**Background**

We make tennis training equipment and sell it through specialist dealers to clubs, coaches and keen players. Today's ball machines fire from one spot, so players learn to read the machine instead of the shot. We want a battery-powered ball-launching robot that drives along the baseline between shots. Planned volume is 2,000 a year.

**Goals**

- Cross the 11 m width of a doubles court in 5 s, from rest to rest.
- Launch standard 67 mm, 58 g tennis balls at up to 110 km/h, between 5 and 40 degrees above level, with topspin, backspin or none.
- Launch one ball a second at the fastest.
- Hold 120 balls (7 kg). One person must be able to carry them to the court apart from the machine, with both hands free, and attach them without tools.
- Run for 2 h of moving play on a 36 V battery that comes out without tools.

**Constraints**

- In use: at most 900 mm wide and 1,200 mm high.
- In transport: one person rolls it by hand, in any direction, through a 600 mm gate.
- Mass with battery, without balls: at most 28 kg.
- Surfaces: hard, clay and artificial grass courts. It must keep driving where the ground dips 5 mm.
- Outdoors at 0 to 40 °C, with wet patches on the court but no rain.
- One stop button cuts power to all motors. Nothing may launch while the ball container is off.
- Charging is through an XT60 connector, which our dealers' chargers already have.
- A dealer must be able to change the parts that wear against the balls with ordinary hand tools.

## Design

**A base that is wide on court and narrow at the gate**

The court crossing sets the drive. At 4 m/s top speed and 3 m/s² each way, 11 m takes 11/4 + 4/3 = 4.1 s; the 5 s target alone would need 1.8 m/s². The full machine will weigh about 32 kg, so it needs 32 × 3 = 96 N at the ground.

It must also stay upright. I assume the centre of gravity is at 600 mm, because the balls ride high. A fixed base that passes the gate either way round could have its castors touching the ground about 200 mm from the middle at worst, and would tip at 9.81 × 200/600 = 3.3 m/s². That is hardly more than the 3 m/s² of a sprint, and a slope would use it up. A wider fixed base would hold but not pass the gate. So I use two folding legs, one toward each end of travel. Spread, their castors touch at least 318 mm out, and the limit rises to 5.2 m/s².

Two 165 mm hub motors stand on one line across the travel. Driven against each other they turn the whole body, which also aims the shot, so the launcher needs no sideways axis. Each gives 10 N·m at peak: 2 × 10/0.0825 = 242 N against the 96 N needed. They are rated at 466 rpm, which is 4.0 m/s. Each 16 mm hollow axle lies in an extruded aluminium clamp with four M6 screws. A 12 mm bar joins both clamps, so wheel loads don't bend the floor sheet.

Rigid legs would lift the drive wheels off in a dip, so each leg's actuator hangs on two coil springs, worth 4.4 N/mm at the foot. A foot stands with 30 N. In a 5 mm dip it carries 52 N, which leaves 246 − 104 = 142 N on the drive wheels with the bag empty. Accelerating 25 kg takes 75 N, a friction of 0.53 before weight shifts to the trailing castors. Rubber buffers inside the springs end the soft travel.

Folding lifts the drive wheels 67 mm, and the machine then rolls any way on four castors, pulled by a telescopic handle. Each leg carries 157 N, 193 mm outside its hinge: 30 N·m. The ram acts at 111 mm there, so it needs 273 N of its rated 500 N. A self-locking screw actuator holds without power. A steel rod beside each leg makes a parallelogram that keeps the castor stems upright at every angle.

A leg is two 22 × 2 mm aluminium tubes between moulded yokes of glass-filled nylon. A welded leg would need straightening after the heat, whereas these tubes just plug into their sockets.

**Throwing the ball**

Air launch needs a compressor and gives no spin. Two wheels side by side give sidespin. Two stacked wheels give topspin or backspin by their speed difference, so I stack them.

At 110 km/h a ball carries 0.5 × 0.058 × 30.6² = 27 J. The hollow treads leave a 43 mm gap, and the ball touches them over about 90 mm. That asks for 27/0.09 = 300 N on average, or 190 N of squeeze at a friction of 0.8. At 6,900 rpm the tread's middle runs at 41.5 m/s, which leaves room for slip. The rubber of each wheel alone stores about 100 J, so the pair keeps most of its speed through a shot. Each wheel sits directly on a 300 W outrunner. Its natural rubber is vulcanised round dovetails on a nylon core, because at this speed I don't trust glue alone. A hand in the throat would meet bare treads at full speed, so each wheel has the same moulded hood, 2 mm off the tread and 8 mm off the ball's way.

The wheels stand between two 5 mm aluminium cheeks that tilt about the upper wheel's axis, from 2 to 47 degrees. Recoil acts 79 mm below that axis: 300 × 0.079 = 24 N·m for a few milliseconds. The pitch motor gives 11 N·m at the head and 22 at peak, so it could not hold this by torque. A worm gearmotor locks instead, and two rubber cushions between toothed sector and cheek soften the blow. The steel pinion and acetal sector run dry. An encoder on the pivot reads the head's true angle, so gear play doesn't enter the measurement.

**Ball store and feed**

Hands-free carrying means a backpack, and docking it on top lets gravity feed the launcher. A low hopper would need a lift. At 60 % packing, 120 balls need 120 × 0.157/0.6 = 31.4 litres, which sets the bag's size.

A plain funnel would jam when balls arch over the outlet. A four-pocket disc in the bag's floor brings a ball over the outlet at each quarter turn, and a horn on it stirs the heap. If the whole 70 N heap rubbed at 70 mm with a friction of 0.3, it would take 1.5 N·m; the gearmotor gives 1.8. At 30 rpm it feeds a ball every 0.5 s. A 5 mm aluminium tongue keeps the heap off the outlet. A jammed ball stalls the disc at 3.6/0.072 = 50 N, and the motor reverses.

The disc stays in the bag and shuts it when carried. A square hub drives it and fits at any quarter turn. Magnets and a deep sump hold the bag down, and a Hall switch stops feed and launch wheels when it is lifted.

**Frame, skins and wiring**

Two side frames, a floor pan and a back frame of 3 mm 5052 sheet are laser cut and bent. At 2,000 a year this needs no tooling, and holes can move after the first build. The shells carry screw posts and deep recesses, which formed sheet could not give, so they are injection moulded in PC-ABS, 3 mm thick. Moulding asks for draft, even walls and rounded inside corners. The bag's panels are fabric-faced foam, pressed to shape. Their feet are turned in and clamped between floor and funnel.

The control board stands behind the closed back frame, so fuses and plugs are in reach with only the rear shell off. Hub motor leads pass 22 mm ports, closed by split grommets. The launch motor leads bow freely beside the pitch pivot. The stop button opens two switches in series and disables both motor drivers. A resistor takes the braking energy that the pack can't.

**Building and servicing it**

The chassis comes first, with wheels and guards. Then come the left frame, the launcher built on the bench, the right frame, the back frame and the deck. Side shells, front shells, legs, rear shell, battery and bag follow. For a worn launch wheel, the dealer removes the front shell and the wheel's hood (the upper one is turned forward until it slips out), frees the motor's lead from its clips and unplugs it through a window of the left frame, undoes four motor screws, and slides motor and wheel out forward. The battery drops out downward with the legs folded, after two thumb screws.

**Check against the brief**

- Court crossing in 5 s: 4.1 s on a dry hard court by calculation, once the run has been driven slowly. Braking at 3 m/s² with a full bag puts 96 × 600/318 = 181 N on the leading castors and leaves 133 N on the drive wheels, a friction of 0.72. On clay it must brake more gently, and 1.8 m/s² still makes 5 s. To be tested, also near the end of charge.
- 110 km/h: to be tested, since it rests on felt friction and squeeze.
- 5 to 40 degrees: met, 2 to 47. Topspin, backspin or none: met in principle by the wheels' speed difference; amount to be tested.
- One ball a second: the feed gives two; wheel recovery to be tested.
- 120 balls: they fill the bag to the top; to be tested. Carrying and tool-free docking: met, with two shoulder straps, and magnets in place of fasteners.
- 2 h: 252 Wh, less 5 Wh kept for folding the legs, allows a mean of 123 W, with no other reserve. To be tested.
- Battery out without tools: met with the legs folded. A pack that runs flat with the legs spread must first be charged a little in place, because folding needs power. Lifting the full machine takes only 314 × 0.067 = 21 J of work, and even at their peak of 36 W the two rams use 2 × 36 × 7 = 504 J, or 0.14 Wh, in the 7 s of folding. So the controller ends play with 5 Wh left; if the machine stays switched on, its 15 W computer uses that up within 20 minutes.
- Size in use: met, about 795 mm wide and 1,080 mm high.
- 600 mm gate: met, about 430 by 495 mm folded. Rolling by hand isn't shown: the folded castors can touch only 136 mm from the middle, so the pull on the handle that tips the machine must be worked out.
- 28 kg: met, 25.2 kg estimated.
- 5 mm dip: met on a dry hard court at steady speed, with 142 N on the drive wheels. A sprint there can need more than the friction of 0.72 that braking takes on the flat, because both legs may still press; its limit must be worked out from the buffers' stiffness. Clay, artificial grass and wet patches to be tested.
- Temperature and wet patches: guards keep wheel spray off the electrics, but the hub bearings' lips are their only seals. To be tested.
- Stop button: met, since its two switches feed the drivers of all eight motors.
- No launch without the bag: missed for a ball that drops just as the bag is lifted. A switch stops feed and launch wheels, but braking 100 J at the motor's peak of 0.65 N·m takes 0.4 s, and the ball arrives in about 0.3 s. A lock that holds the bag until the wheels stand must be added; how fast the wheels run down is to be tested.
- XT60 charging: met, by the socket on the control panel.
- Wheel change with hand tools: met, if wheel and motor are replaced as one unit, because they are balanced together; reaching the motor's plug is to be tested. Feed disc and tongue come out with a screwdriver, the ball guide only with a side frame off.

Several weak spots stay open, and some of them can hurt people: all must be settled before release. A kerb at full speed would overload the slim leg link and can tip the machine over, and the obstacle sensors face level from 576 mm up and can miss a low edge. So the controller drives each run slowly first and sprints only within it, while the line cameras watch for bags laid there later; how surely they see one in time is to be tested. The speed at which link and balance survive a kerb is still to be worked out, and until then the design has no limit for the slow run. The 50 mm castors turn at about 1,500 rpm at top speed, with about 90 N on each leading one as braking begins. Their life is unproven: it must be tested at that load, or a castor rated for it chosen. Between the two hoods a hand can still reach the launch wheels at full speed, because a gap that passes a ball also passes a hand. A label on the nose, just under the mouth, therefore warns to press the stop button before reaching in; how badly the treads can hurt fingers there is to be tested. A label is no guard, so a device that stops the wheels before a hand gets there must be added; the model has none yet. The feeder, with its stiff tongue, needs a long jam test before tooling.

design.py (build123d, millimetres) builds the pieces and their assembly, and ends with product, the parts list, where each made piece names the folder of its shop programs. Its other words: bodies: what moves as one, the first standing still; joins: how the copies of a body hold; joints: a tree, each at 0 in the pose drawn; stops: copies that meet at the end of a range; loops: pins that close a linkage; couples: gears, screws, belts and cables; rolls: how it runs on the floor; springs: their two ends; cables: drawn only; order: each copy with the way it comes from, and how far; show: about six seconds of the product at work; along: threaded on before the wire is fixed; bends: pressed aside as the other moves; carries: the load of its use; yearly: how many are made in a year; spec: the ratings, loads, sizes and flows of such a product; drives: what moves each axis; tools: tool points with their payload. Part 1 of 5:

FILE: design.py
"""It travels along x, and the balls leave toward -y."""

import functools
import itertools
import math

from build123d import *


# ---- Body shells. An outline is a list of points; one marked C is a corner, and curves run through the others.
C = "corner"
WALL, DRAFT = 3, 1.5
CORNER_R, ROOT_R = WALL / 2, WALL / 4  # of the mouldings: inside corners between walls, and the roots of ribs and posts
SHUT_OFF = 3.5  # the lean of an opening's edge where the mould's halves shut on each other
SEAM_X, SEAM_GAP, LAP = 120, 0.1, 30  # the flanks' rim, and how far the middle shells lap under it
SEAM_FRONT = [(-83, 636), (-113, 622), (-139, 590), (-163, 540), (-184, 467), (-201, 394), (-208, 335), (-203, 293), (-184, 250), (-154, 198), (-119, 146), (-84, 95), (-60, 62)]
SEAM_REAR = [(186, 60), (192, 95), (195, 143), (201, 219), (207, 300), (208, 400), (203, 496), (193, 560), (175, 604), (142, 630)]
SEAM = [(0, 638), (-50, 638), *SEAM_FRONT, (-42, 50), (-10, 48), (60, 48), (130, 48), (168, 49), *SEAM_REAR, (100, 637), (50, 638)]
CROWN_X, CROWN = 190, [(12 + 0.65 * y, 104 + 0.78 * z) for y, z in SEAM]  # where the flank's bevel would end
FLANK_PROFILE = [(90, 30, C), (133, 30, C), (134, 100), (137, 170), (141, 220), (153, 264), (174, 298), (185, 322), (188, 346), (184, 370), (168, 398), (154, 420), (150, 445), (149, 500), (149, 580), (149, 660, C), (90, 660, C)]
PANEL_X, PANEL_FOOT_X = 166, 145
PANEL = [(20, 608), (-35, 607), (-68, 594), (-96, 550), (-121, 477), (-134, 420), (-132, 370), (-105, 345), (0, 340), (115, 345), (145, 370), (150, 430), (148, 500), (139, 565), (118, 598), (80, 607)]
PANEL_FOOT = [(20, 620), (-50, 619), (-92, 608), (-127, 562), (-153, 482), (-168, 420), (-160, 360), (-115, 335), (0, 330), (125, 335), (165, 360), (177, 430), (173, 505), (164, 572), (138, 610), (88, 619)]
BAY_X, BAY_Y, BAY_TOP, BAY_SILL = 131, 100, 378, 321  # the recess that the leg folds into
BAY = [(-BAY_Y, BAY_TOP, C), (-BAY_Y, 318, C), (-104, 275), (-106, 222), (-86, 150), (-48, 90), (-28, 74, C), (150, 74, C), (160, 100), (162, 150), (152, 222), (122, 278), (BAY_Y, 318, C), (BAY_Y, BAY_TOP, C)]
BAY_MOUTH = [(-BAY_Y - 2, BAY_TOP + 2, C), (-BAY_Y - 2, 320, C), (-150, 280), (-200, 215), (-176, 110), (-120, 40), (-80, 10, C), (220, 10, C), (250, 70), (255, 140), (230, 220), (165, 282), (BAY_Y + 2, 320, C), (BAY_Y + 2, BAY_TOP + 2, C)]
GILL = [(190, 378, C), (171, 393), (162, 414), (160, 445), (162.5, 500), (167.5, 562, C), (200, 562, C), (200, 378, C)]  # x, z along a gill's crease
GILL_YS, GILL_HALF, GILL_RISE = [-96, -48, 0, 48, 96], 19, 8
GROOVE_Y, GROOVE_W, GROOVE_X = 97, 15, 108.5  # takes the levelling rod when folded
SLOT_W, SLOT_Z, SLOT_H, SLOT_BEVEL = 40, 238, 58, 4  # for the link
REST_Z, REST_SIZE, REST_H = 142, 21, 16.5
SIDE_DRAFT, FRONT_WIDEST, NOSE_WIDEST, REAR_WIDEST = 0.55, -50, -28, 105  # the middle shells' sides lean in from these y
side_x = lambda y, widest: SEAM_X - SEAM_GAP - abs(y - widest) * math.tan(math.radians(SIDE_DRAFT))
FRONT_SCREWS = [(side_x(y, FRONT_WIDEST) + 0.3, y, z) for y, z in [(-117, 600), (-160, 507), (-183, 415), (-186, 284)]]
NOSE_SCREWS = [(side_x(y, NOSE_WIDEST) + 0.3, y, z) for y, z in [(-134, 191), (-69, 96)]]
REAR_SCREWS = [(side_x(y, REAR_WIDEST) + 0.3, y, z) for y, z in [(153, 607), (187, 518), (194, 424), (191, 263), (184, 172), (177, 82)]]
INSERT_D, INSERT_PAD = 5, 4.2
PAD_SECTION = [(-6.5, 2, -1), (1, 17, -1), (1, 17, 1), (-6.5, 2, 1)]  # depth, half width and side of an insert's pad
CAP_X, CAP_Y, CAP_Z = 154, {-1: -159, 1: 166}, {-1: 353, 1: 345}  # front (-1) and rear (1) hinge caps
CAP, CAP_FLUTES = {-1: (59, 38, 36), 1: (54, 42, 24)}, 24  # base, tip, height
LAMP_Z = {-1: CAP[-1][2] - 13, 1: CAP[1][2] - 6.5}
POD = [(36, 604), (-20, 603), (-38, 591), (-39, 560), (-28, 522), (-10, 503), (14, 501), (42, 513), (90, 541), (114, 562), (116, 590), (98, 603)]
POD_X, POD_Y, POD_Z, POD_WINDOW = 193, 26, 576, (112, 34, 12)
POD_SCREWS, EYE_Y, EYE_Z, EYE_WAY = [(POD_Y - 43, POD_Z), (POD_Y + 43, POD_Z)], 4, 525, 22
SPLIT_Y, SPLIT_Z = -202, 250  # front shell above, nose below
FRONT_X, FRONT_FACE = 100, [(-45, 638), (-85, 636), (-122, 622), (-152, 590), (-175, 540), (-195, 467), (-212, 394), (-222, 335), (-219, 290), (-202, 250), (-180, 215)]
NOSE_FACE = [(-175, 275), (-202, 250), (-223, 217), (-236, 174), (-236, 132), (-222, 88), (-194, 60, C), (-20, 56, C)]
NOSE_X, NOSE_CHAMFER, SOLE_GAP = 100, 13, 142
MOUTH = ((-225, 319), (-161, 651), 152)  # the throat's mouth: its lowest point, its highest, its width
THROAT = ((-214, 345), (-134, 562), 130)
GULLET = ((-209, 358), (-94, 508), 120)
CHIN_Y, LIP_W, LENS_Y, LENS_Z, LENS_TILT = -224, 6, -150, 598, 20
BEZEL, BEZEL_EYE = (28, 68), (20, 36)
BADGE_Y, BADGE_Z, BADGE = -240, 166, (50, 56, 10)
SPRUE_WAY = 7  # the nose's sprue is drilled away, so that the badge lies flat
WARNING = (110, 213, 241, 0.3)  # the label under the mouth: its width, lower and upper edge, and thickness
LABEL_AT, LABEL, LABEL_T, LABEL_ANGLE, LABEL_SKEW = (-133, 142), (120, 22, 5), 1.5, -56, 14
ARCH_W, ARCH_Z, ARCH_FOOT, ARCH_BEAD = 164, {-1: 86, 1: 78}, {-1: 62, 1: 52}, (8, 2)  # the bead round each wheel's opening: width and height
REAR_FACE = [(90, 95, 638), (94, 145, 632), (99, 183, 606), (101, 197, 574), (102, 202, 553), (100, 217, 538), (97, 222, 500), (88, 223, 400), (81, 223, 280), (79, 221, 170), (81, 216, 100), (88, 207, 60), (92, 195, 50, C), (92, 150, 48)]
REAR_EDGE = [(95, 638), (142, 630), (175, 604), (189, 574), (195, 553), (198, 538), (203, 500), (208, 400), (206, 280), (197, 170), (192, 100), (186, 60), (178, 51, C), (150, 49)]
WELL_W, WELL_Z, WELL_BEVEL, APRON_Y = 186, 578, (186, 12), 135  # the handle's well; its sill is bevelled from this y on, and by so much
CONSOLE_Z, CONSOLE, CONSOLE_Y, CONSOLE_T = 378, (80, 230), 217, 2.5
STOP_Z, LED_Z, LED_XS, POWER_Z, CHARGE_Z, USB_Z, USB_A_X, USB_C_X = 459, 421, (-11.25, -3.75, 3.75, 11.25), 395, 343, 305, -10, 13
POWER_DOME, CHARGE_WELL, USB_RECESS = (42, 27, 5), (28, 18, 9), (50, 18, 2.5)  # foot, top and height; width, height and depth
XT60, USB_A, USB_C = (15.5, 8.1, 16), (14.6, 7.2, 14), (9, 3.3, 7.5)  # upright on a board: width, height, and how far each stands off it
USB_C_PLUG = (13, 7.2)  # a pocket for the largest USB-C plug, 12.35 x 6.5, reaches down to the short socket
CONSOLE_SCREWS = [(x, CONSOLE_Z + z) for x in (-20, 20) for z in (-100, 100)]
NAME_Z, NAME_Y, NAME_PLATE = 179, 224, (116, 36)
COLLAR_R, COLLAR_Y, COLLAR_Z, DECK_Z = 131, 105, 640, 662
BOWL_R, BOWL_Z, POCKET_R, POCKET_D = 113, 610, 72, 74
DROP_Y, DROP_D = POCKET_R + 1, POCKET_D + 2
INDEX_R, INDEX_Z, INDEX_HOLES = 60, BOWL_Z - 8, 12  # the Hall switch under the bowl that sees the disc's pockets
DOCK_AT, DOCK_Z, BAG_MAGNET_Z = (58, -72), BOWL_Z - 14, BOWL_Z + 1  # a second one sees a magnet under the bag; it lets go when the bag is lifted by 6 to 10
HALL_SWITCHES = {"Index switch": (-INDEX_R, 0, INDEX_Z), "Dock switch": (*DOCK_AT, DOCK_Z)}
SMALL_MAGNET = (6, 3)
DECK_SCREWS = [(x, y) for x in (-86, 86) for y in (-56, 56)]

# ---- Bag: rails of x, y, z, from the front foot over the top to the back foot
BAG_Z, BAG_WALL, BAG_BACK_Y = 665, 4, 140
BAG_CREST_Y = -15  # the band is pressed in two halves that meet here
LID_X, LID_Y, LID_OPEN = 78, (-72, 104), 100  # the flap in the band's top; it is pressed apart, and hangs on a strip of the facing cloth
LID_ROOT_Z, LID_SLOPE, LID_HINGE = 1061.3, 17, (16, 0.8)  # the band's height and slope there; the strip's width and thickness
ZIP_W, ZIP_T, ZIP_SINK = 8, 2, 0.8
BAG_SEAM = [(156, 640), (147, 665), (136, 692), (121, 735), (108, 790), (102, 850), (101, 950), (103, 1050), (104, 1100)]  # x, z
BAG_MIDDLE = [(118, -118, 665, C), (105, -150, 690), (80, -177, 735), (56, -190, 790), (48, -188, 850), (46, -159, 955), (46, -127, 1016), (50, -88, 1055), (55, -42, 1067), (55, 40, 1065), (55, 108, 1052), (55, 140, 1016, C), (55, 140, 665, C)]
BAG_EDGE = [(130, -114, 665, C), (122, -143, 690), (106, -167, 735), (92, -179, 790), (86, -179, 850), (86, -153, 955), (87, -123, 1015), (89, -86, 1054), (91, -42, 1067), (91, 40, 1065), (91, 108, 1052), (91, 140, 1016, C), (100, 140, 665, C)]
BAG_PIPING = [(149, -108, 665, C), (139, -136, 690), (124, -159, 735), (111, -173, 790), (105, -176, 850), (104, -154, 955), (105, -127, 1018), (106, -91, 1061), (107, -45, 1079), (107, 40, 1076), (107, 112, 1060), (106, 144, 1018, C), (149, 138, 665, C)]
BAG_RIM = [*BAG_PIPING[:11], (106, 141, 1018), (105, 146, 900), (114, 143, 775), (150, 136, 665, C)]
BAG_CREASE = [(164, -50, 729, C), (160, -92, 738), (151, -122, 760), (140, -138, 797), (133, -141, 850), (132, -128, 945), (132, -108, 1008), (133, -74, 1052), (136, -30, 1067), (138, 40, 1064), (140, 104, 1051), (146, 132, 1010), (154, 140, 900), (164, 138, 785), (167, 130, 724, C)]
BAG_PANEL = [(-15, 781, C), (-48, 786), (-74, 800), (-91, 822), (-92, 855), (-72, 912), (-40, 960), (-4, 998), (32, 1022), (72, 1033), (104, 1026), (122, 995), (131, 900), (128, 815), (100, 781, C)]
BAG_PANEL_X, BAG_PANEL_LEAN = 172, 0.045  # x at the panel's rear foot, and its fall for each mm upward and forward
BAG_WINDOW_Z, BAG_WINDOW = 880, (64, 288)
PATCH_AT, PATCH_D, PATCH_T = (84, 992), 56, 1.5
PAD = [(-98, 703, C), (98, 703, C), (102, 945, C), (44, 1014, C), (-44, 1014, C), (-102, 945, C)]
PAD_T, PAD_RIB_H = 4, 6
PAD_RIBS = [[(96, 800), (96, 944), (72, 966), (72, 776)], [(62, 790), (62, 984), (40, 1006), (36, 812)], [(20, 838), (20, 1006), (-8, 1006), (-8, 864)], [(-22, 956), (-22, 1006), (-42, 1006), (-54, 988)],
            [(-20, 884), (-20, 922), (-66, 972), (-84, 950)], [(84, 712), (52, 712), (-94, 884), (-94, 926)], [(36, 712), (0, 712), (-94, 822), (-94, 864)], [(-18, 712), (-58, 712), (-92, 754), (-92, 800)]]

STRAP_T, STRAP_ROOT = 5, (BAG_BACK_Y, 974)  # each strap's root fills a top corner of the pad
STRAP_PATH = [34, (23, -90), 8, (70, -105), 125]  # straight lengths, and bends as inner radius and angle
STRAP_EDGES = [(0, 79, 90), (16, 66, 89), (38, 53, 91), (76, 70, 114), (118, 100, 150), (168, 125, 174), (218, 126, 174), (280, 104, 153), (340, 76, 126)]  # distance along it, inner x, outer x
WEBBING_X, WEBBING_W, WEBBING_T, ADJUSTER_Z = 98, 38, 1.5, 788
TAIL_PATH = [27, (20, 15), 118, (20, 30), 70]
BAG_FLOOR = [(-118, -118, C), (118, -118, C), (149, -108, C), (149, 132, C), (142, 139, C), (-142, 139, C), (-149, 132, C), (-149, -108, C)]
SUMP_Z, SUMP_PLAY, FEED_WALL = BOWL_Z + 3, 0.8, 2.5  # the floor's sump nests in the deck's bowl, too deep to tip out
PARK_R, PARK_H, PARK_RAMP = (31, 40), 1.2, 30  # two ramped pips beside the hub, 0.9 under the disc even when its rim is tipped onto the floor
FUNNEL, FUNNEL_MOUTH, FUNNEL_Z, FUNNEL_SLOPE = (282, (-136, 131), 28), 107, 682, 20  # width, front and back, corner radius
# The panels' feet are turned in as hems. The funnel's walls squeeze them by a quarter onto the floor, whose bosses stand in their holes
HEM_X, HEM_Y, HEM_R, HEM_Z, HEM_WALL_Y, HEM_BOSS = 120, (-96, 110), 112, BAG_Z + 3, -116, 9.5
SIDE_HEM_SCREWS, BAND_HEM_SCREWS = [(135.5, y) for y in (-60, 35)], {-1: [(x, -110.5) for x in (-108, -62, 62, 108)], 1: [(x, 125.5) for x in (-108, -38, 38, 108)]}
HEM_SCREWS = [*[(s * x, y) for s in (-1, 1) for x, y in SIDE_HEM_SCREWS], *BAND_HEM_SCREWS[-1], *BAND_HEM_SCREWS[1]]
BAG_LAP, BAG_LAP_T, BAG_LAP_Z = (-8, 12), 3, 725  # the band's edges are stepped in under the sides, and stitched through there
TONGUE_Z, TONGUE_T, TONGUE_W, TONGUE_TIP, TONGUE_FOOT, TONGUE_SCREWS = 692, 5, 20, 42, (44, 18), [(x, 120) for x in (-14, 14)]
PEG_D, PEG_PLAY, PEG_SLOT, PEGS = 6, 0.6, 10, [(x, 88) for x in (-112, 112)]  # the right peg stands in a slot
MAGNET_D, MAGNET_H, MAGNET_SKIN, MAGNETS = 20, 5, 1, [(x, 71) for x in (-115, 115)]  # they hold the bag on the deck

# ---- Legs
HINGE_X, HINGE_Z, FOOT_X, FOOT_Z = 152, 345, 345, 100
FOLDED, RAISED = 2, 44  # from upright; the ram's potentiometer stops the leg where the castors bear, and the stroke beyond is a reserve
LEG, SPREAD = math.hypot(FOOT_X - HINGE_X, HINGE_Z - FOOT_Z), math.degrees(math.atan2(FOOT_X - HINGE_X, HINGE_Z - FOOT_Z))
TUBE_Y, TUBE_D, TUBE_WALL, FOOT_TUBE_D, FOOT_TUBE_WALL = 73, 22, 2, 25, 2
TUBE_PLAY = 0.4  # in a bore that a tube slides through; the drawn tube is sold to 0.1 either way
TOP_YOKE, FOOT_YOKE = (40, 97, 50), (42, 89, 57)  # barrel's diameter, its half length, the sockets' reach
SOCKET_D, SOCKET_FLOOR, SOCKET_SCREW, YOKE_BORE, BUSH_D, BUSH_L, BUSH_FLANGE = 31, 20, 37, 34, 38, 12, 2
BUSH_KEY = 3  # keeps a bush from turning in its yoke
LAND = 3  # of a moulded seat, the length that has no draft
SHAFT_D, SHAFT_WAY, COLLAR_D, COLLAR_SPIGOT, PRESS = 10, 20, 20, 14, 0.09
BRIDGE_AT, BRIDGE_L, SLEEVE_D = 108, 44, 30
LUG_AT, LINK_Y, LINK_W, LINK_H, LINK_L, PIN_D = (-20, -111), -9.5, 12, 14, 93, 6
ROD_D, ROD_Y, ROD_OFFSET, ROD_FLAT, ROD_END, ROD_PIN_D = 8, 97, (-38, -15), 18, 7, 8
LEVER_Y, LEVER_L, ARM_T, ARM_DIP = 105.7, 29, 12.6, math.degrees(math.atan2(-ROD_OFFSET[1], -ROD_OFFSET[0]))
BLOCK_Y, BLOCK_L, BLOCK_W, BLOCK_DROP, PLATE_D = 177, 78, 54, 25, 40
CASTOR_D, CASTOR_W, TRAIL, FORK_W = 50, 29, 27, 35
ACTUATOR_AT, ACTUATOR_ROD_D, CLEVIS, CLEVIS_L = (-82, 150), 10, (18, 20, 3), 44
# Each clevis hangs on two coil springs behind the frame's wall, 12 N/mm together and so 4.4 N/mm at the foot, which stands with 30 N; an error of 0.5 in the ram is 4 N.
# With the bag empty each drive wheel keeps 58 N in a dip of 8, enough for 3.5 m/s2. From there on two rubber buffers bear, and the body leans 2 degrees in a sprint
SPRING_D, SPRING_WIRE, SPRING_COILS, SPRING_FREE = 20, 1.8, 3, 21.5
BUFFER_D, BUFFER_L, PAD_D, BUFFER_PAD, STEM_D, STEM_L, STEM_BUSH = 14.5, 13, 18, 6, 8, 28, (10, 15)

# ---- Frame and drives
SHEET, BEND_R = 3, 3
FRAME_X, FRAME_Y, FLANGE_X, EAR_R = 100, 112, 115.5, 18  # the side frames' inner faces, their half width, their flanges' edge
SPRING_FITTED = STEM_L - BUFFER_PAD - SHEET
CLEVIS_EYE, CLEVIS_SCREWS = FRAME_X + ACTUATOR_AT[0] - BUFFER_PAD, (-20, 10)  # the ram's line passes midway between the screws
WHEEL_D, WHEEL_W, WHEEL_Y, RIM_D, COVER_PCD, AXLE_D, AXLE_FLAT, AXLE_END = 165, 46, 165, 132, 112, 16, 7, 96
HUB_BEARING, HUB_SHOULDER = (17, 35, 10), 10  # 6003-2RS, whose bore passes over the axle's end; each stands on a shoulder this far from the middle
HUB_BEARING_END = HUB_SHOULDER + HUB_BEARING[2]
DRUM_BORE, BACK_IRON, HUB_MAGNET, AIR_GAP = 107, 3, (2.2, 9.2), 0.8  # a steel ring in the drum carries the flux from magnet to magnet; a magnet's thickness and width
STATOR_R = DRUM_BORE / 2 - BACK_IRON - HUB_MAGNET[0] - AIR_GAP
STATOR_YOKE, TOOTH_W, SHOE_W, COIL_W = (28, 33), 4.4, 8.6, 7.8  # the yoke's inner and outer radius
HUB_LEAD_D, HUB_LEAD_EXIT = 6, 6  # the lead leaves the axle's bore through a cross hole this far from the middle
FLOOR_Z, FLOOR_Y, FLOOR_SIDE_Z = WHEEL_D / 2 + AXLE_FLAT, 136, 120
CLAMP_Y, CLAMP_L, CLAMP_W, CLAMP_H = 113, 34, 50, 19
CLAMP_SCREWS = [(x, y) for x in (-17, 17) for y in (-6.5, 6.5)]
FLOOR_SCREWS = [(y, 112) for y in (-60, 0, 60)]
FLOOR_PORTS, PORT_D, GROMMET_BORE, HUB_LEAD_Z = [(-46, -76), (-46, 76)], 22, 8, 65  # a hub motor's plug passes the bare port, and a split grommet goes round its lead afterwards
BEAM_L, BEAM_H = 256, 12  # the bar that ties both axle clamps together
BATTERY, TRAY_WALL, TRAY_EAR, TRAY_SCREWS = (190, 80, 40), 2.5, (22, 4), [(13, y) for y in (-70, 70)]
BATTERY_NOSE, BATTERY_PLUG_AT = (54, 28, 6), (60, 55)  # the pack's socket looks up from a nose that holds no cells: its width, its reach, and how far its top lies under the pan
BLADES, GUIDE_PINS, PLUG_HOOD, PLUG_SCREWS = (18, 10, 16), (5, 13, 25), (30, 16, 14), (-23, 23)  # of the plug on the pan: the blades' shroud; the pins' diameter, place and length
GUARD_R, GUARD_W, GUARD_WALL, GUARD_FOOT, GUARD_DRAFT, GUARD_SCREWS = 89, 61, 2.5, 6, 1, [(x, 107) for x in (-45, 45)]
BACK_Y, BACK_Z, BACK_SCREWS = 162, (196, 566), [(74, z) for z in (215, 300, 385, 556)]
TIE_AT, TIE_D = (-88, 243), 16
HANDLE_X, HANDLE_Y, HANDLE_TUBE, HANDLE_STAGE, HANDLE_SCREWS = 66, 170, (22, 16), 225, [(x, z) for x in (-40, 40) for z in (212, 550)]
BOARD, BOARD_Z, BOARD_Y, BOARD_HOLES = (104, 210), 413, BACK_Y + 5, [(x, z) for x in (-47, 47) for z in (-100, 0, 100)]  # behind the back frame, between the handle's tubes
RESISTOR, RESISTOR_Z, RESISTOR_HOLES = (65, 47, 26), 345, [(u, v) for u in (-17.5, 17.5) for v in (-18.5, 18.5)]
RESISTOR_TAG, RESISTOR_RUN_Z, RESISTOR_EXIT_Z, XT30_PITCH, BACK_WINDOW_Y = 10, 308, 330, 5, 131  # its terminals' length; the far one's lead runs back under it, clear of the hot case
PANEL_BOARD, PANEL_BOARD_Z, PANEL_BOARD_Y, PANEL_BOARD_HOLES = (52, 136), 362, 203, [(x, z) for x in (-20, 20) for z in (-38, 12)]
DRIVER, DRIVER_HOLES, HUB_DRIVER_Z, LAUNCH_DRIVER_AT = (100, 66, 22), [(u, v) for u in (-45, 45) for v in (-26, 26)], 266, (48, 432)
COMPUTER, COMPUTER_HOLES, COMPUTER_AT = (96, 80, 32), [(u, v) for u in (-43, 43) for v in (-33, 33)], (38, 505)
DRIVER_PLUGS, COMPUTER_PLUGS, PLUG_Z, PLUG_L = (-30, -10, 10, 30), (-30, -18, -6, 6, 18, 30), 13, 6
SOCKETS = {  # on the control board, seen from behind: place, kind, poles. Sockets of one kind and size have one pin-out.
    "battery": (-42, -84, "XT60", 2), "left ram": (-47, -18, "XH", 5), "right front lamp": (-47, 12, "PH", 2), "right rear lamp": (-47, 24, "PH", 2),
    "dock": (-47, 32, "PH", 3), "pitch": (-47, 46, "XH", 6), "computer": (-47, 76, "XH", 8), "charge": (-30, 99, "VH", 3), "power": (-14, 99, "VH", 2), "stop": (4, 99, "XH", 4), "panel": (27, 99, "PH", 10),
    "hub supply": (42, -86, "XT60", 2), "launch supply": (42, -66, "XT60", 2), "resistor": (44, -46, "XT30", 2), "hub bus": (47, -29, "PH", 5), "launch bus": (47, -14, "PH", 5), "right ram": (47, 14, "XH", 5),
    "left front lamp": (47, 29, "PH", 2), "left rear lamp": (47, 39, "PH", 2), "encoder": (47, 52, "PH", 4), "index": (47, 65, "PH", 3), "feed": (47, 82, "XH", 6)}
SOCKET_H, PANEL_SOCKET_Z, CHARGE_SOCKET_Z = {"XT60": XT60[2], "XT30": 11, "VH": 11, "XH": 7, "PH": 6}, 323, 362
XT60_PINS, USB_A_SHIELD, USB_C_PEGS, USB_C_PEG_D = (-3.6, 3.6), [(-6.6, -1.8, 1.3, 2.3), (0, 2.4, 2.3, 1.3), (6.6, -1.8, 1.3, 2.3)], (-3.75, 3.75), 0.7
CLIP_T, CLIP_W, CLIP_REACH = 1.2, 10, 8  # nylon P-clips: band, width, and from the cable's side to the screw
CHEEK_CLIP, FRAME_CLIPS, BACK_CLIPS = (14, -80), [(-10, 388), (-38, 388)], [(x, 524) for x in (-22, 22)]  # where the cables lie
LENS_D, CAMERA_Y, CAMERA_HOLES, SENSOR_SOCKET = 14, -132, 12, 2
GEARBOX, GEARBOX_END, GEARBOX_BOSS, GEAR_SHAFT, GEAR_FLAT = (58, 40, 33), 18, 13, 8, 3  # 58 x 40 worm gear motor
GEARBOX_HOLES = [(u, v) for u in (-35, 13) for v in (-15, 15)]
FEED_SCREWS = [(v, u) for u, v in GEARBOX_HOLES]
DISC_R, DISC_Z, DISC_H, DISC_WALL = 108.5, 618, 56, 2.5  # a ball in its pocket stands only 8.5 above the disc
POCKET_GAP = 53  # each pocket is open toward the sump's wall, so that no feather edge is left
RIB_ANGLE = 22.5  # of the disc's ribs, each way from a pocket
HORN_AT, HORN_D, HORN_H = 28, 23, 102  # stands off the disc's middle, and breaks arches in the heap
FEED_HUB_Z, FEED_HUB_BORE = BOWL_Z + 1, 11  # the floor of the hub's bore stands on the end of the motor's shaft
HUB_NECK, HUB_FLANGE, HUB_SPIGOT, HUB_SQUARE, HUB_LEAD_IN = (16, 2), (54, 9), (38, 14), 30, 1.5  # each a diameter, and the height that it ends at
FEED_HUB_SCREW, HUB_TAP_R = 5.5, 12

# ---- Launcher: its own y points back and z up from the pivot, which is the upper wheel's axis
PIVOT, PITCH, PITCH_RANGE, PITCH_STOPS = (-24, 488), 15, (2, 47), (1, 48)  # the angles that it works between, and its hard stops
STOP_D, STOP_REACH, STOP_SINK = 10, 70, 9  # two posts on the right frame, which the sector's edges meet; their screws are countersunk
BALL_D, BALL_FLIGHT = 67, 700  # ITF type 2
TREAD_D, TREAD_W, TREAD_DIP, CORE_D, WHEEL_PITCH = 120, 54, 2.5, 104, 158
KEYS, KEY_H, KEY_NECK, KEY_W = 20, 2.5, 4, 5.6  # dovetail ribs on the core, which the tread is moulded round
CORE_RIB, CORE_RING_R = (2.4, 8), 21.5  # the web's ribs, thick and high, end in a ring that stands over the rim of the motor's bell
PILOT_D = 8.02  # the core is reamed for the motor's 8 mm spigot
CHEEK_X, CHEEK_T, MOTOR_D, MOTOR_L, MOTOR_PCD = 40, 5, 50, 54, 30
HOOD_WAY, HOOD_GAP, HOOD_WALL, HOOD_EDGE, HOOD_SHOULDER = 210, 2, 2.5, 27, 9  # the lower wheel's hood: the way that it faces, and how far its open side lies off the axis
HOOD_SCREWS = [(across, 34) for across in (-18, 18)]
HOODS = [(0, 360 - HOOD_WAY), (-WHEEL_PITCH, HOOD_WAY)]  # each axis's z, and the way that its hood faces; the upper one is the same hood turned over
MOTORS = {"upper wheel": (0, 210), "lower wheel": (-WHEEL_PITCH, HOOD_WAY)}  # each axis's z, and the way that the motor slides out with its wheel; the upper lead's slot passes under the hood's screws
MOTOR_LEAD_R, MOTOR_BOOT = 19, (7, 8)  # each lead leaves the back of its motor, through an open slot of the cheek and away from the balls
CHEEK = [(-34, 45), (2, 78), (162, 72), (162, -40), (137, -114), (80, -158), (20, -199), (-27, -199), (-46, -166), (-46, -148), (-34, -128), (-34, -36), (-48, -14), (-48, 20)]
SPACERS = [(6, 71), (152, 55), (126, -104), (72, -148)]
GUIDE_AT, GUIDE_R, GUIDE_T, GUIDE_RISE, GUIDE_TABS, GUIDE_TAB_DROP, TAB = (52, -23), 89, 2, 93, (-78, -30), 28, 6
GUIDE_TAB_Z = GUIDE_AT[1] + GUIDE_RISE - GUIDE_TAB_DROP
TRUNNION_D, JOURNAL_D, PIVOT_HOLE, PIVOT_PLAY, ENCODER_HOLES = 18, 12, 14, 0.6, 19
MODULE, PINION_TEETH, SECTOR_TEETH, GEAR_X, GEAR_W, PINION_ANGLE = 1.5, 17, 120, 84, 8, -45
PINION_HUB, PINION_HUB_L, BACKLASH = 18, 7.5, 0.15
SECTOR_SPAN, SECTOR_POSTS, SECTOR_HEEL, SECTOR_WEB = range(-17, 4), (52, (-37, -3)), 12.4, 3  # its teeth, counted from the y axis; its posts' radius and angles
POST_D, POST_PIN, CUSHION_D, CUSHION_T = 16, 8, 24.4, 6  # rubber cushions between posts and sector keep the recoil off teeth and worm
PINION_AT = tuple(p + MODULE * (PINION_TEETH + SECTOR_TEETH) / 2 * f(math.radians(PINION_ANGLE)) for p, f in zip(PIVOT, (math.cos, math.sin)))
CLINCH = {4: (5.4, 7.9, 2), 5: (6.4, 8.7, 2)}  # self-clinching nuts: hole, body, height


# ---- Sketching aids
def tan(angle):
    return math.tan(math.radians(angle))


def polar(r, angle, about=(0, 0)):
    return about[0] + r * math.cos(math.radians(angle)), about[1] + r * math.sin(math.radians(angle))


def on_x(x, y=0, z=0):
    """Sketch plane across x; its coordinates are y and z."""
    return Plane((x, y, z), (0, 1, 0), (1, 0, 0))


def on_y(y, x=0, z=0):
    """Sketch plane across y that faces the front; its coordinates are x and z."""
    return Plane((x, y, z), (1, 0, 0), (0, -1, 0))


def on_z(z, x=0, y=0):
    return Plane((x, y, z), (1, 0, 0), (0, 0, 1))


def rail(points, plane=Plane.XY, like=None):
    """The closed wire through an outline's points. Wires of one loft are paced like the same outline."""
    spots = [plane.from_local_coords(tuple(v for v in p if v != C)) for p in points] * 2
    guide = [[v for v in p if v != C][-2:] for p in like or points] * 2
    pace = [0, *itertools.accumulate(math.dist(a, b) for a, b in zip(guide, guide[1:]))]
    paced = lambda a, b: [(s - pace[a]) / (pace[b] - pace[a]) for s in pace[a:b + 1]]
    corners = [i for i, p in enumerate(points) if C in p]
    if not corners:
        return Wire([Edge.make_spline(spots[:len(points)], periodic=True, parameters=paced(0, len(points)))])
    runs = zip(corners, [*corners[1:], corners[0] + len(points)])
    return Wire([Edge.make_spline(spots[a:b + 1], parameters=paced(a, b)) if b - a > 1 else Edge.make_line(spots[a], spots[b]) for a, b in runs])


def cornered(points):
    return [(*p[:2], C) for p in points]


def inset(points, d, dx=0):
    """An outline moved inward by d. A rail in space is moved in y and z, and by dx along x."""
    bare = [[v for v in p if v != C] for p in points]
    flat = [Vector(*p[-2:]) for p in bare]
    turn = math.copysign(1, sum(a.cross(b).Z for a, b in zip(flat, flat[1:] + flat[:1])))
    out = []
    for i, p in enumerate(flat):
        a, b = (p - flat[i - 1]).normalized(), (flat[(i + 1) % len(flat)] - p).normalized()
        way = (a + b).normalized()
        q = p + Vector(-way.Y, way.X) * (turn * d / (max(way.dot(a), 0.5) if C in points[i] else 1))
        out.append((*[x + dx for x in bare[i][:-2]], q.X, q.Y, *[C] * (C in points[i])))
    return out


def ruled(*wires):
    return Solid.make_loft(list(wires), ruled=True)


def lofted(like, *rings):
    """The solid between outlines; each ring is its points and its plane."""
    return ruled(*[rail(points, plane, like) for points, plane in rings])


def prism(points, plane, depth, like=None):
    return Solid.extrude(Face(rail(points, plane, like)), plane.z_dir * depth)


def oval(plane, w, h, r=None):
    """A rounded rectangle's wire; without r, a circle or a slot with round ends."""
    with BuildSketch() as sketch:
        if r:
            RectangleRounded(w, h, r)
        elif w == h:
            Circle(w / 2)
        else:
            SlotOverall(max(w, h), min(w, h), rotation=90 * (h > w))
    return sketch.sketch.wire().moved(plane.location)


def taper(plane, depth, w, h=None, r=None, draft=DRAFT):
    """A boss or core pin: w x h on the plane, narrowing by the draft over its depth along the normal."""
    h, less = h or w, 2 * abs(depth) * tan(draft)
    if w == h and not r:
        foot = plane if depth > 0 else Plane(plane.origin, plane.x_dir, -plane.z_dir)
        return Solid.make_cone(w / 2, (w - less) / 2, abs(depth), foot) if draft else Solid.make_cylinder(w / 2, abs(depth), foot)
    return ruled(oval(plane, w, h, r), oval(plane.offset(depth), w - less, h - less, r and max(r - less / 2, 0.4)))


def post(plane, height, d, root=ROOT_R, draft=1):
    """A round boss, d across at its free end on the plane; it widens to the wall that lies a height along the normal."""
    foot = d / 2 + height * tan(draft)
    with BuildPart() as boss:
        add(turned([(0, 0), (d / 2, 0), (foot, height), (foot + root + 0.2, height), (foot + root + 0.2, height + 0.5), (0, height + 0.5)]))
        fillet(lying(boss, on_z(height)).filter_by(GeomType.CIRCLE).sort_by(SortBy.RADIUS)[0], root)
    return boss.solid().moved(plane.location)


def rod(plane, depth, d):
    return taper(plane, depth, d, draft=0)


def block(x0, x1, y0, y1, z0, z1):
    return Solid.make_box(abs(x1 - x0), abs(y1 - y0), abs(z1 - z0), Plane((min(x0, x1), min(y0, y1), min(z0, z1))))


def lying(shape, plane):
    """The edges of a shape that lie in a plane."""
    return ShapeList(edge for edge in shape.edges() if all(abs((edge @ f - plane.origin).dot(plane.z_dir)) < 0.01 for f in (0, 0.3, 0.7, 1)))


def rounded(solid, plane, radius=CORNER_R):
    return solid.fillet(radius, lying(solid, plane))


def nearest(shape, *spots):
    """For each spot, the edge of a shape that passes nearest to it."""
    runs = [(edge, edge.positions([k / 16 for k in range(17)])) for edge in shape.edges()]
    closest = lambda spot: sorted(runs, key=lambda run: min((p - spot).length for p in run[1]) - (run[1][1] - run[1][0]).length)[:12]
    return [min((edge for edge, _ in closest(Vector(spot))), key=lambda edge: edge.distance_to(spot)) for spot in spots]


def upright(shape, height, axis=Axis.Z):
    """The edges of a shape that run further than a height along an axis."""
    return ShapeList(edge for edge in shape.edges() if abs((edge @ 1 - edge @ 0).dot(axis.direction)) > height)


def turned(profile):
    """The solid that a polygon of (radius, z) sweeps round the z axis."""
    return Solid.revolve(Face(rail(cornered(profile), Plane.XZ)), 360, Axis.Z)


def moulding(forms, *drilled):
    """A moulded shell is its outer form less its inner form, and less the holes that are drilled afterwards."""
    with BuildPart() as shell:
        add(forms[0])
        add(forms[1], mode=Mode.SUBTRACT)
        if drilled:
            add(list(drilled), mode=Mode.SUBTRACT)
    return shell.part


def other_hand(part):
    with BuildPart() as mirrored:
        add(part)
        mirror(about=Plane.YZ, mode=Mode.REPLACE)
    return mirrored.part


# ---- Body shells
def cap_seat(end):
    """The plane that the front (-1) or rear (1) hinge cap sits on; it leans by the flank's draft."""
    return Plane((CAP_X, CAP_Y[end], CAP_Z[end]), (1, -end * tan(1), 0), (tan(1), end, 0))


def cap_nook(end, d):
    """The hollow in the flank's bevel that a hinge cap lies in, open to the side."""
    (base, tip, height), wires = CAP[end], []
    for rise in (-d, height + 14):
        r = (base + (tip - base) * rise / height) / 2 + 0.5 + d
        points = [cap_seat(end).from_local_coords((*p, rise)) for p in (polar(r, 95), (-r, 0), polar(r, -95), (50, -r - 5), (50, r + 5))]
        wires.append(Wire([Edge.make_three_point_arc(*points[:3]), *[Edge.make_line(a, b) for a, b in zip(points[2:], [*points[3:], points[0]])]]))
    return ruled(*wires)


def rod_groove(d, draft=1):
    floor = on_x(GROOVE_X - d, GROOVE_Y, 170)
    groove = taper(floor, 45, GROOVE_W + 1.7 * d, 290 + 1.7 * d, 2 + d, -draft)
    return groove.chamfer(2, None, lying(groove, floor)) if d else groove


def leg_bay(d):
    floor = on_x(BAY_X - d)
    bay = lofted(BAY, (inset(BAY, -d), floor), (inset(BAY_MOUTH, -d), on_x(CROWN_X + 2)))
    return bay if d else bay.fillet(CORNER_R, lying(bay, floor) + upright(bay, 20, Axis.X).sort_by(Axis.Z)[-2:])


def flank_skin(d):
    """The flank's sculpted body, d under its outer face."""
    with BuildPart() as skin:
        add(lofted(SEAM, (inset(SEAM, d - 0.7), on_x(98 - d)), (inset(SEAM, d), on_x(SEAM_X + 2 - 0.45 * d)), (inset(CROWN, d), on_x(CROWN_X - 0.45 * d))))
        add(prism(inset(FLANK_PROFILE, d), on_y(300), 600), mode=Mode.INTERSECT)
        panel = lofted(PANEL, (inset(PANEL_FOOT, 0.3 * d), on_x(PANEL_FOOT_X - d)), (inset(PANEL, 0.3 * d), on_x(PANEL_X - d)))
        add(rounded(panel, on_x(PANEL_X - d)) if d else panel)
        add([taper(cap_seat(end).offset(0.8 - d), -34, CAP[end][0] + 6 - 2 * d, draft=-0.5) for end in (-1, 1)])  # plinths of the hinge caps
        add([cap_nook(end, d) for end in (-1, 1)], mode=Mode.SUBTRACT)
        flanks = ((-GILL_HALF, GILL_RISE), (0, 0), (GILL_HALF, GILL_RISE))
        add([lofted(GILL, *[([(p[0] + rise - 1.1 * d, *p[1:]) for p in GILL], on_y(y + dy)) for dy, rise in flanks]) for y in GILL_YS], mode=Mode.SUBTRACT)
        add(leg_bay(d), mode=Mode.SUBTRACT)
        add(rod_groove(d), mode=Mode.SUBTRACT)
        add(taper(on_x(BAY_X - SLOT_BEVEL - d, 0, SLOT_Z), SLOT_BEVEL + 1, SLOT_W + 3 + 0.8 * d, SLOT_H + 3 + 0.8 * d, 7.5 + 0.4 * d, -45), mode=Mode.SUBTRACT)
    return skin.part


@functools.cache
def flank_forms():
    screws = FRONT_SCREWS + NOSE_SCREWS + REAR_SCREWS
    with BuildPart() as outer:
        add(flank_skin(0))
        fillet(lying(outer, on_x(GROOVE_X)).filter_by_position(Axis.Z, REST_Z, BAY_TOP), CORNER_R)
        add([taper(on_x(x + WALL, y, z), 32, 8.2, draft=-2) for x, y, z in screws], mode=Mode.SUBTRACT)
        add([rod(on_x(x - 1, y, z), WALL + 2, 4.5) for x, y, z in screws], mode=Mode.SUBTRACT)
        add(taper(on_x(BAY_X - SLOT_BEVEL - 6, 0, SLOT_Z), 8, SLOT_W, SLOT_H, 6, -3), mode=Mode.SUBTRACT)
        add([rod(on_x(BAY_X - 5, s * TUBE_Y, REST_Z), 9, 4.5) for s in (-1, 1)], mode=Mode.SUBTRACT)
        add([rod(on_x(PANEL_X - 5, y, z), 9, 4.5) for y, z in POD_SCREWS], mode=Mode.SUBTRACT)
        add(taper(on_x(PANEL_X - 9, POD_Y, POD_Z), 11, 40, 22, 6, -3), mode=Mode.SUBTRACT)  # for the sensor's lead
    with BuildPart() as behind:
        add(block(0, SEAM_X, -400, 400, -100, 800))
        add(rod_groove(WALL, SHUT_OFF), mode=Mode.SUBTRACT)  # the halves shut on it below the flank's edge
    with BuildPart() as inner:
        add(flank_skin(WALL))
        add(behind.part)
        add([taper(on_x(x, y, z), 32, 12.2, draft=-2) for x, y, z in screws], mode=Mode.SUBTRACT)
        fillet(inner.edges(Select.NEW).filter_by_position(Axis.X, SEAM_X + 1, CROWN_X).filter_by_position(Axis.Z, 185, 700), ROOT_R)  # the lower wells run into the bay's floor
        add(taper(on_x(100, 0, (BAY_TOP + BAY_SILL) / 2 - 1), 36, 2 * BAY_Y - 0.8, BAY_TOP - BAY_SILL + 0.2, 5, SHUT_OFF))  # window behind the top yoke
        add(taper(on_x(99, GROOVE_Y, 317), 36, GROOVE_W + 13, 56, 5, SHUT_OFF))  # the rod comes out here
        add(taper(on_x(101, 0, HINGE_Z), HINGE_X - 87, 2 * FRAME_Y + 12, COLLAR_D + 11, 8, SHUT_OFF))  # notches for the hinge collars
        roots = [(BAY_X - WALL, GROOVE_Y + way * GROOVE_W, REST_Z) for way in (-1, 1)]  # of the groove's walls
        roots += [(CROWN_X, 0, BAY_TOP), *[(CROWN_X, way * BAY_Y, HINGE_Z) for way in (-1, 1)]]  # of the bay's
        fillet(nearest(inner, *roots), CORNER_R)
    return outer.part, inner.part


@functools.cache
def make_right_flank():
    ways = [rod(on_y(CAP_Y[end] + 2 * end, HINGE_X, HINGE_Z), 10 * end, SHAFT_WAY) for end in (-1, 1)]  # for the hinge shaft
    return moulding(flank_forms(), *ways, rod(on_x(PANEL_X - 12, EYE_Y, EYE_Z), 14, EYE_WAY))


def make_left_flank():
    return other_hand(make_right_flank())


def pads(screws, widest):
    """Thicker strips inside a middle shell's side flanges, which hold the flank screws' inserts."""
    way = math.copysign(1, widest)
    with BuildPart() as strips:
        for (x, y, z), s in itertools.product(screws, (-1, 1)):  # their sides slope, and leave no notch
            section = lambda run: (cornered([(s * (x + dx - run * tan(SIDE_DRAFT)), z + up * (half + run * tan(0.6))) for dx, half, up in PAD_SECTION]), on_y(y + way * (run - 7)))
            add(lofted(None, section(0), section(200)))
        add(sides(INSERT_PAD, widest), mode=Mode.SUBTRACT)
    return strips.part


def flange_roots(inner, spots):
    """The edges in which both side flanges meet a middle shell's face; each spot is y and z beside one of them."""
    return nearest(inner, *[(s * (SEAM_X - WALL), y, z) for y, z in spots for s in (-1, 1)])


def pilots(screws):
    return [rod(on_x(s * (x + 1), y, z), -s * 7, INSERT_D) for x, y, z in screws for s in (-1, 1)]


def lap_edge(seam, top, bottom):
    """All that lies behind the edge of a middle shell's side flanges."""
    way = -math.copysign(1, seam[0][0])
    edge = [(y + way * LAP, z) for y, z in seam]
    far = way * 120
    return prism([(*edge[0], C), *edge[1:-1], (*edge[-1], C), (edge[-1][0], bottom, C), (far, bottom, C), (far, top, C), (edge[0][0], top, C)], on_x(-200), 400)


def across(like, *rails):
    """The solid between rails that are mirrored about the middle; each is x and an outline, or points in space."""
    spaced = [[(r[0], *p) for p in r[1]] if isinstance(r, tuple) else r for r in rails]
    return lofted(like, *[([(s * p[0], *p[1:]) for p in r], Plane.XY) for s, order in ((-1, -1), (1, 1)) for r in spaced[::order]])


def sides(d, widest):
    """The room between a middle shell's two drafted sides, d under their faces."""
    way = math.copysign(1, widest)
    corners = [(SEAM_X - SEAM_GAP - d + tan(SIDE_DRAFT) * run, widest - way * run) for run in (-320, 60)]
    return prism(cornered([*corners, *[(-a, b) for a, b in corners[::-1]]]), on_z(-50), 800)


def past_split(way, z, face_x, face_y, seam_y):
    """All that lies above (1) or below (-1) the joint of nose and front shell. The joint is level where it shows, and leans away behind the face."""
    lean = way * 100 * tan(SHUT_OFF)
    line = lambda y: cornered([(y - 100, z + lean), (y + 100, z - lean), (y + 100, z + way * 200), (y - 100, z + way * 200)])
    return across(line(0), (face_x, line(face_y)), (SEAM_X + 1, line(seam_y)), (199, line(seam_y)))


def throat_ring(ends, grow=0, back=0):
    (y0, z0), (y1, z1), w = ends
    up = Vector(0, y1 - y0, z1 - z0)
    plane = Plane((0, (y0 + y1) / 2 + back, (z0 + z1) / 2), (1, 0, 0), Vector(1, 0, 0).cross(up))
    slot = oval(plane, w + 2 * grow, up.length + 2 * grow)
    if ends != GULLET:
        return slot
    foot, *others = slot.edges().sort_by(Axis.Z)
    a, b = foot @ 0, foot @ 1
    drop = (foot @ 0.5 - (a + b) / 2) * 16 / 15
    return Wire([*others, Edge.make_bezier(a, a + drop, a + drop, b + drop, b + drop, b)])

def front_skin(d):
    closed = lambda run: inset([(*run[0], C), *run[1:-1], (*run[-1], C), (0, 205, C), (0, 640, C)], d)
    edge = [(-45, 638), *SEAM_FRONT[:9], (-164, 215)]
    (foot_y, foot_z), (top_y, top_z), w = MOUTH
    flare = [((foot_y + 12, foot_z - 30), (top_y + 22, top_z + 4), w + 34), ((foot_y + 60, foot_z - 32), (top_y + 70, top_z + 7), w + 42)]
    with BuildPart() as skin:
        add(across(closed(FRONT_FACE), (FRONT_X - 0.3 * d, closed(FRONT_FACE)), (SEAM_X + 1 - 0.3 * d, closed(edge))))
        add(sides(d, FRONT_WIDEST), mode=Mode.INTERSECT)
        add(ruled(throat_ring(MOUTH, -0.4 * d, d), *[throat_ring(ends, -d, 0.4 * d) for ends in flare]))  # the lip and its hood
    return skin.part


def lens_seat():
    return Plane((0, LENS_Y, LENS_Z), (1, 0, 0), (0, -1, -tan(LENS_TILT)))


@functools.cache
def front_shell_forms():
    seat = lens_seat().shift_origin(lens_seat().from_local_coords((0, -20)))
    with BuildPart() as outer:
        add(front_skin(0))
        add(ruled(throat_ring(MOUTH, 0.5 - LIP_W, -2), throat_ring(MOUTH, -LIP_W - 0.5, 2), throat_ring(THROAT), throat_ring(GULLET), throat_ring(GULLET, -1, 6)), mode=Mode.SUBTRACT)
        add(ruled(oval(seat, 30, 70), oval(seat, 32, 73).moved(Location((0, 12.5, 0)))))  # seat of the lens bezel
        add([rod(on_y(LENS_Y + 20, 0, LENS_Z), 40, LENS_D + 0.2), block(-80, 80, -240, CHIN_Y, 300, 360)], mode=Mode.SUBTRACT)
    with BuildPart() as inner:
        add(front_skin(WALL))
        add(pads(FRONT_SCREWS, FRONT_WIDEST), mode=Mode.SUBTRACT)
        add(lap_edge(SEAM_FRONT, 800, 0))
        add(ruled(throat_ring(MOUTH, WALL - LIP_W, -2), throat_ring(MOUTH, WALL - LIP_W - 0.5, 2 + 0.6 * WALL), throat_ring(THROAT, 0.8 * WALL, 0.7 * WALL), throat_ring(GULLET, WALL, 0.4 * WALL)), mode=Mode.SUBTRACT)  # the throat's wall
        add(ruled(oval(seat.offset(-WALL), 24, 62), oval(seat.offset(-WALL), 26, 65).moved(Location((0, 18, 0)))))
        add([taper(on_y(CAMERA_Y, x, LENS_Z), 22, 5.5, draft=-1) for x in (-CAMERA_HOLES, CAMERA_HOLES)], mode=Mode.SUBTRACT)
        add([rod(on_y(CAMERA_Y + 1, x, LENS_Z), 8, 1.8) for x in (-CAMERA_HOLES, CAMERA_HOLES)])
        add(taper(on_z(BOWL_Z - 4), 100, 2 * COLLAR_R + 3, draft=0.5))  # round the collar
        add(past_split(-1, SPLIT_Z + 0.2, FRONT_X + 0.5, SPLIT_Y, SEAM_FRONT[8][0]))
        fillet(flange_roots(inner, [SEAM_FRONT[k] for k in (0, 3, 4, 6)]), CORNER_R)
    return outer.part, inner.part


def make_front_shell():
    return moulding(front_shell_forms(), *pilots(FRONT_SCREWS))


def arch(end, d=0):
    """The wheel's opening in the nose (-1) or the rear shell (1)."""
    return taper(on_y(end * 20, 0, ARCH_Z[end] - 50), -end * 260, ARCH_W - 4 + 2 * d, 94 + 2 * d, 20, -0.7)


def arch_bead(end, skin, d):
    """The raised rim of a wheel's opening, d under its face; it runs out at the shell's lower edge."""
    wide, high, foot = ARCH_BEAD[0] - d, ARCH_BEAD[1], ARCH_FOOT[end] + d
    with BuildPart() as bead:
        add(skin(d - high))
        add(taper(on_y(end * 250, 0, ARCH_Z[end] - 50), end * 70, ARCH_W + 2 * wide, 98 + 2 * wide, 22 + wide, -0.7), mode=Mode.INTERSECT)
        add(prism(cornered([(end * 170, foot - 2), (end * 260, foot + 4), (end * 260, -30), (end * 170, -30)]), on_x(-120), 240), mode=Mode.SUBTRACT)
    return bead.part


def nose_skin(d):
    face = [(*NOSE_FACE[0], C), *NOSE_FACE[1:], (-20, 275, C)]
    edge = [(p[0] + NOSE_CHAMFER * (i < 7), *p[1:]) for i, p in enumerate(face)]
    with BuildPart() as skin:
        add(across(face, (NOSE_X - 0.3 * d, inset(face, d)), (SEAM_X + 1 - 0.3 * d, inset(edge, d))))
        add(sides(d, NOSE_WIDEST), mode=Mode.INTERSECT)
        add(taper(on_y(BADGE_Y + d, 0, BADGE_Z), -14, BADGE[0] + 6 - d, BADGE[1] + 6 - d, BADGE[2] + 3, -35))  # plinth of the badge
    return skin.part


@functools.cache
def nose_forms():
    sole_y, sole_z = NOSE_FACE[-1][:2]
    with BuildPart() as opening:  # the wheel's opening narrows along the sole
        add(arch(-1))
        add(taper(on_y(sole_y, 0, sole_z), 260, SOLE_GAP, 200, 1, -SHUT_OFF), mode=Mode.INTERSECT)
    with BuildPart() as outer:
        add([nose_skin(0), arch_bead(-1, nose_skin, 0)])
        add(opening.part, mode=Mode.SUBTRACT)
    with BuildPart() as inner:
        add([nose_skin(WALL), arch_bead(-1, nose_skin, WALL)])
        add(opening.part & taper(on_y(sole_y, 0, sole_z - 26), 260, SOLE_GAP + 2, 60, 1, -SHUT_OFF), mode=Mode.SUBTRACT)  # the halves shut on this wedge
        add(pads(NOSE_SCREWS, NOSE_WIDEST), mode=Mode.SUBTRACT)
        add(lap_edge(SEAM_FRONT, 800, 0))
        add(taper(on_y(-BATTERY[1] / 2 - 6, 0, 50), -40, BATTERY[0] + 14, 30, 3, -SHUT_OFF))  # round the battery's tray
        add(past_split(1, SPLIT_Z - 1.6, NOSE_X + 0.5, SPLIT_Y, SPLIT_Y + NOSE_CHAMFER))
        fillet(flange_roots(inner, [(-205, 226), (-224, 144), (-196, 73), (-106, 61)]), CORNER_R)
    return outer.part, inner.part


def make_nose():
    return moulding(nose_forms(), *pilots(NOSE_SCREWS), rod(on_y(BADGE_Y + WALL + 1, 0, BADGE_Z), WALL + 2, SPRUE_WAY))


def rear_skin(d):
    closed = lambda run: inset([(*run[0], C), *run[1:-1], (*run[-1], C), (*run[-1][:-2], 60, 46, C), (*run[0][:-2], 60, 640, C)], d, -0.3 * d)
    with BuildPart() as skin:
        add(across(closed(REAR_FACE), closed(REAR_FACE), (SEAM_X + 1 - 0.3 * d, closed(REAR_EDGE))))
        add(sides(d, REAR_WIDEST), mode=Mode.INTERSECT)
        add(taper(on_y(CONSOLE_Y + 11 - d, 0, CONSOLE_Z), 10, CONSOLE[0] + 16 - d, CONSOLE[1] + 16 - d, draft=-45))  # frame of the control panel
        add(taper(on_y(NAME_Y + 2 - d, 0, NAME_Z), 9, NAME_PLATE[0] + 8 - d, NAME_PLATE[1] + 8 - d, draft=-45))
        add(taper(on_y(CONSOLE_Y - d, 0, CONSOLE_Z), -14, CONSOLE[0] + 1 + 1.6 * d, CONSOLE[1] + 1 + 1.6 * d, draft=-20), mode=Mode.SUBTRACT)
        add(taper(on_y(50, 0, WELL_Z + 60), -200, WELL_W - 3 + 2 * d, 117 + 2 * d, 16 + d, -0.7), mode=Mode.SUBTRACT)
        sill, fall = WELL_BEVEL
        add(ruled(*[oval(on_y(sill + run - 0.3 * d, 0, WELL_Z + 60), WELL_W - 4 + 2 * d + 0.2 * run, 118 + 2 * d + 2 * fall * run / 16, 16 + d + run) for run in (0, 20)]), mode=Mode.SUBTRACT)
    return skin.part


@functools.cache
def rear_shell_forms():
    with BuildPart() as outer:
        add([rear_skin(0), arch_bead(1, rear_skin, 0)])
        fillet(lying(outer, on_y(CONSOLE_Y)), ROOT_R)  # it stays clear of the control panel's edge
        add(taper(on_y(NAME_Y + 1.2, 0, NAME_Z), -3, NAME_PLATE[0] + 0.6, NAME_PLATE[1] + 0.6, draft=-3), mode=Mode.SUBTRACT)
        add(taper(on_y(CONSOLE_Y - 5, 0, CONSOLE_Z + 2), -7, CONSOLE[0] - 10, CONSOLE[1] - 44, 20, -3), mode=Mode.SUBTRACT)
        add([rod(on_y(CONSOLE_Y + 1, x, z), 8.5, 2.3) for x, z in CONSOLE_SCREWS], mode=Mode.SUBTRACT)
        add(arch(1), mode=Mode.SUBTRACT)
    with BuildPart() as inner:
        add([rear_skin(WALL), arch_bead(1, rear_skin, WALL)])
        add(pads(REAR_SCREWS, REAR_WIDEST), mode=Mode.SUBTRACT)
        add([post(Plane((x, CONSOLE_Y - 9.5, z), z_dir=(0, 1, 0)), 9.5 - WALL, 6.5) for x, z in CONSOLE_SCREWS], mode=Mode.SUBTRACT)
        add(lap_edge([(COLLAR_Y + 1 + LAP, 636), *SEAM_REAR[-2::-1]], 800, 0))
        add(taper(on_y(APRON_Y + 2, 0, WELL_Z + 50), 60, WELL_W + 8, 130, 3, -SHUT_OFF))  # clear of the deck's apron
        add([taper(on_y(HANDLE_Y + HANDLE_TUBE[1] / 2 + 2, s * HANDLE_X, WELL_Z), 70, HANDLE_TUBE[0] + 2.4, 14, 2, -SHUT_OFF) for s in (-1, 1)])
        between_pads = [((a[1] + b[1]) / 2 + 14, (a[2] + b[2]) / 2) for a, b in zip(REAR_SCREWS, REAR_SCREWS[1:])]
        fillet(flange_roots(inner, [SEAM_REAR[-1], *between_pads]) + nearest(inner, (CONSOLE[0] / 2 + 7, CONSOLE_Y + 11, CONSOLE_Z)), CORNER_R)
    return outer.part, inner.part


def make_rear_shell():
    return moulding(rear_shell_forms(), *pilots(REAR_SCREWS))


def collar_outline(d):
    r = COLLAR_R - d
    front = [polar(r, a) for a in range(195, 360, 15)]
    back = [(r, COLLAR_Y - 8 - d), (r - 8, COLLAR_Y - d), (WELL_W / 2 - 2 - d, COLLAR_Y - d), (WELL_W / 2 - 2 - d, APRON_Y - d)]
    return [(-r, 0, C), *front, (r, 0, C), *cornered(back), *cornered([(-x, y) for x, y in back[::-1]])]


@functools.cache
def deck_forms():
    """The collar that the bag docks on, and the feed bowl inside it."""
    low, ceiling = WELL_Z - 4, on_z(DECK_Z - WALL)
    nook = lambda edge: abs(edge.center().X) < WELL_W / 2 and edge.center().Y < COLLAR_Y + 1  # between collar and apron
    with BuildPart() as outer:
        add(ruled(rail(collar_outline(-0.2), on_z(low)), rail(collar_outline(1.2), on_z(DECK_Z))))
        fillet(upright(outer, 50).filter_by(nook), CORNER_R)
        add(turned([(0, BOWL_Z), (BOWL_R - 2, BOWL_Z), (BOWL_R, BOWL_Z + 2), (BOWL_R + 0.9, DECK_Z - 1), (BOWL_R + 2, DECK_Z + 0.1), (0, DECK_Z + 0.1)]), mode=Mode.SUBTRACT)
        add(taper(on_z(BOWL_Z + 1, 0, DROP_Y), -40, DROP_D, draft=0.7), mode=Mode.SUBTRACT)  # drop hole
        add([rod(on_z(BOWL_Z - 4, x, y), 5, 4.5) for x, y in DECK_SCREWS + FEED_SCREWS], mode=Mode.SUBTRACT)
        add(rod(on_z(BOWL_Z - 4), 5, GEARBOX_BOSS + 0.4), mode=Mode.SUBTRACT)
        add([taper(on_z(DECK_Z - 4, x, y), 5, length, PEG_D + PEG_PLAY, draft=0) for (x, y), length in zip(PEGS, (PEG_D + PEG_PLAY, PEG_SLOT))], mode=Mode.SUBTRACT)
    with BuildPart() as inner:
        add(ruled(rail(collar_outline(WALL - 0.2), on_z(low - 1)), rail(collar_outline(WALL + 1.2), ceiling)))
        fillet(upright(inner, 50).filter_by(nook), CORNER_R + WALL)
        fillet(upright(inner, 50).filter_by_position(Axis.Y, COLLAR_Y - 15, COLLAR_Y).filter_by(lambda edge: not nook(edge)) + upright(inner, 50).sort_by(Axis.Y)[-2:], CORNER_R + 0.5)
        fillet(lying(inner, ceiling), CORNER_R)
        add([block(-200, 200, -200, 200, 500, WELL_Z + 1), *[ruled(rail(cornered([(s * 111, -190), (s * 190, -190), (s * 190, 190), (s * 111, 190)]), on_z(low)), rail(cornered([(s * 115, -189), (s * 189, -189), (s * 189, 189), (s * 115, 189)]), on_z(COLLAR_Z))) for s in (-1, 1)]])
        add(prism(cornered([(-195, low - 2), (COLLAR_Y + 7.7, low - 2), (COLLAR_Y + 5, BOWL_Z + 6), (-195, BOWL_Z + 6)]), on_x(-195), 390))
        add(turned([(0, BOWL_Z - 3), (BOWL_R - 1, BOWL_Z - 3), (BOWL_R + WALL, BOWL_Z + 1), (BOWL_R + WALL + 0.9, DECK_Z), (0, DECK_Z)]), mode=Mode.SUBTRACT)
        fillet(lying(inner, ceiling).filter_by(GeomType.CIRCLE).sort_by(SortBy.LENGTH)[-1], CORNER_R + 0.5)  # the bowl hangs from this corner
        add(taper(on_z(BOWL_Z, 0, DROP_Y), -28, DROP_D + 4.6, draft=0.7), mode=Mode.SUBTRACT)  # the spout
        fillet(lying(inner, on_z(BOWL_Z - WALL)).filter_by(lambda edge: abs(edge.radius - DROP_D / 2) < WALL), CORNER_R)
        seats = [on_z(z, x, y + way * INDEX_HOLES) for x, y, z in HALL_SWITCHES.values() for way in (-1, 1)]
        add([post(seat, BOWL_Z - WALL - seat.origin.Z, 5) for seat in seats], mode=Mode.SUBTRACT)
        add([rod(seat.offset(-1), 6.5, 1.8) for seat in seats])
        add([taper(on_z(DECK_Z - 1, x, y), -MAGNET_H, MAGNET_D + 4.4) for x, y in MAGNETS], mode=Mode.SUBTRACT)
        add([taper(on_z(DECK_Z - MAGNET_SKIN, x, y), -8, MAGNET_D + 0.2, draft=-1) for x, y in MAGNETS])
    return outer.part, inner.part


def make_deck():
    return moulding(deck_forms())
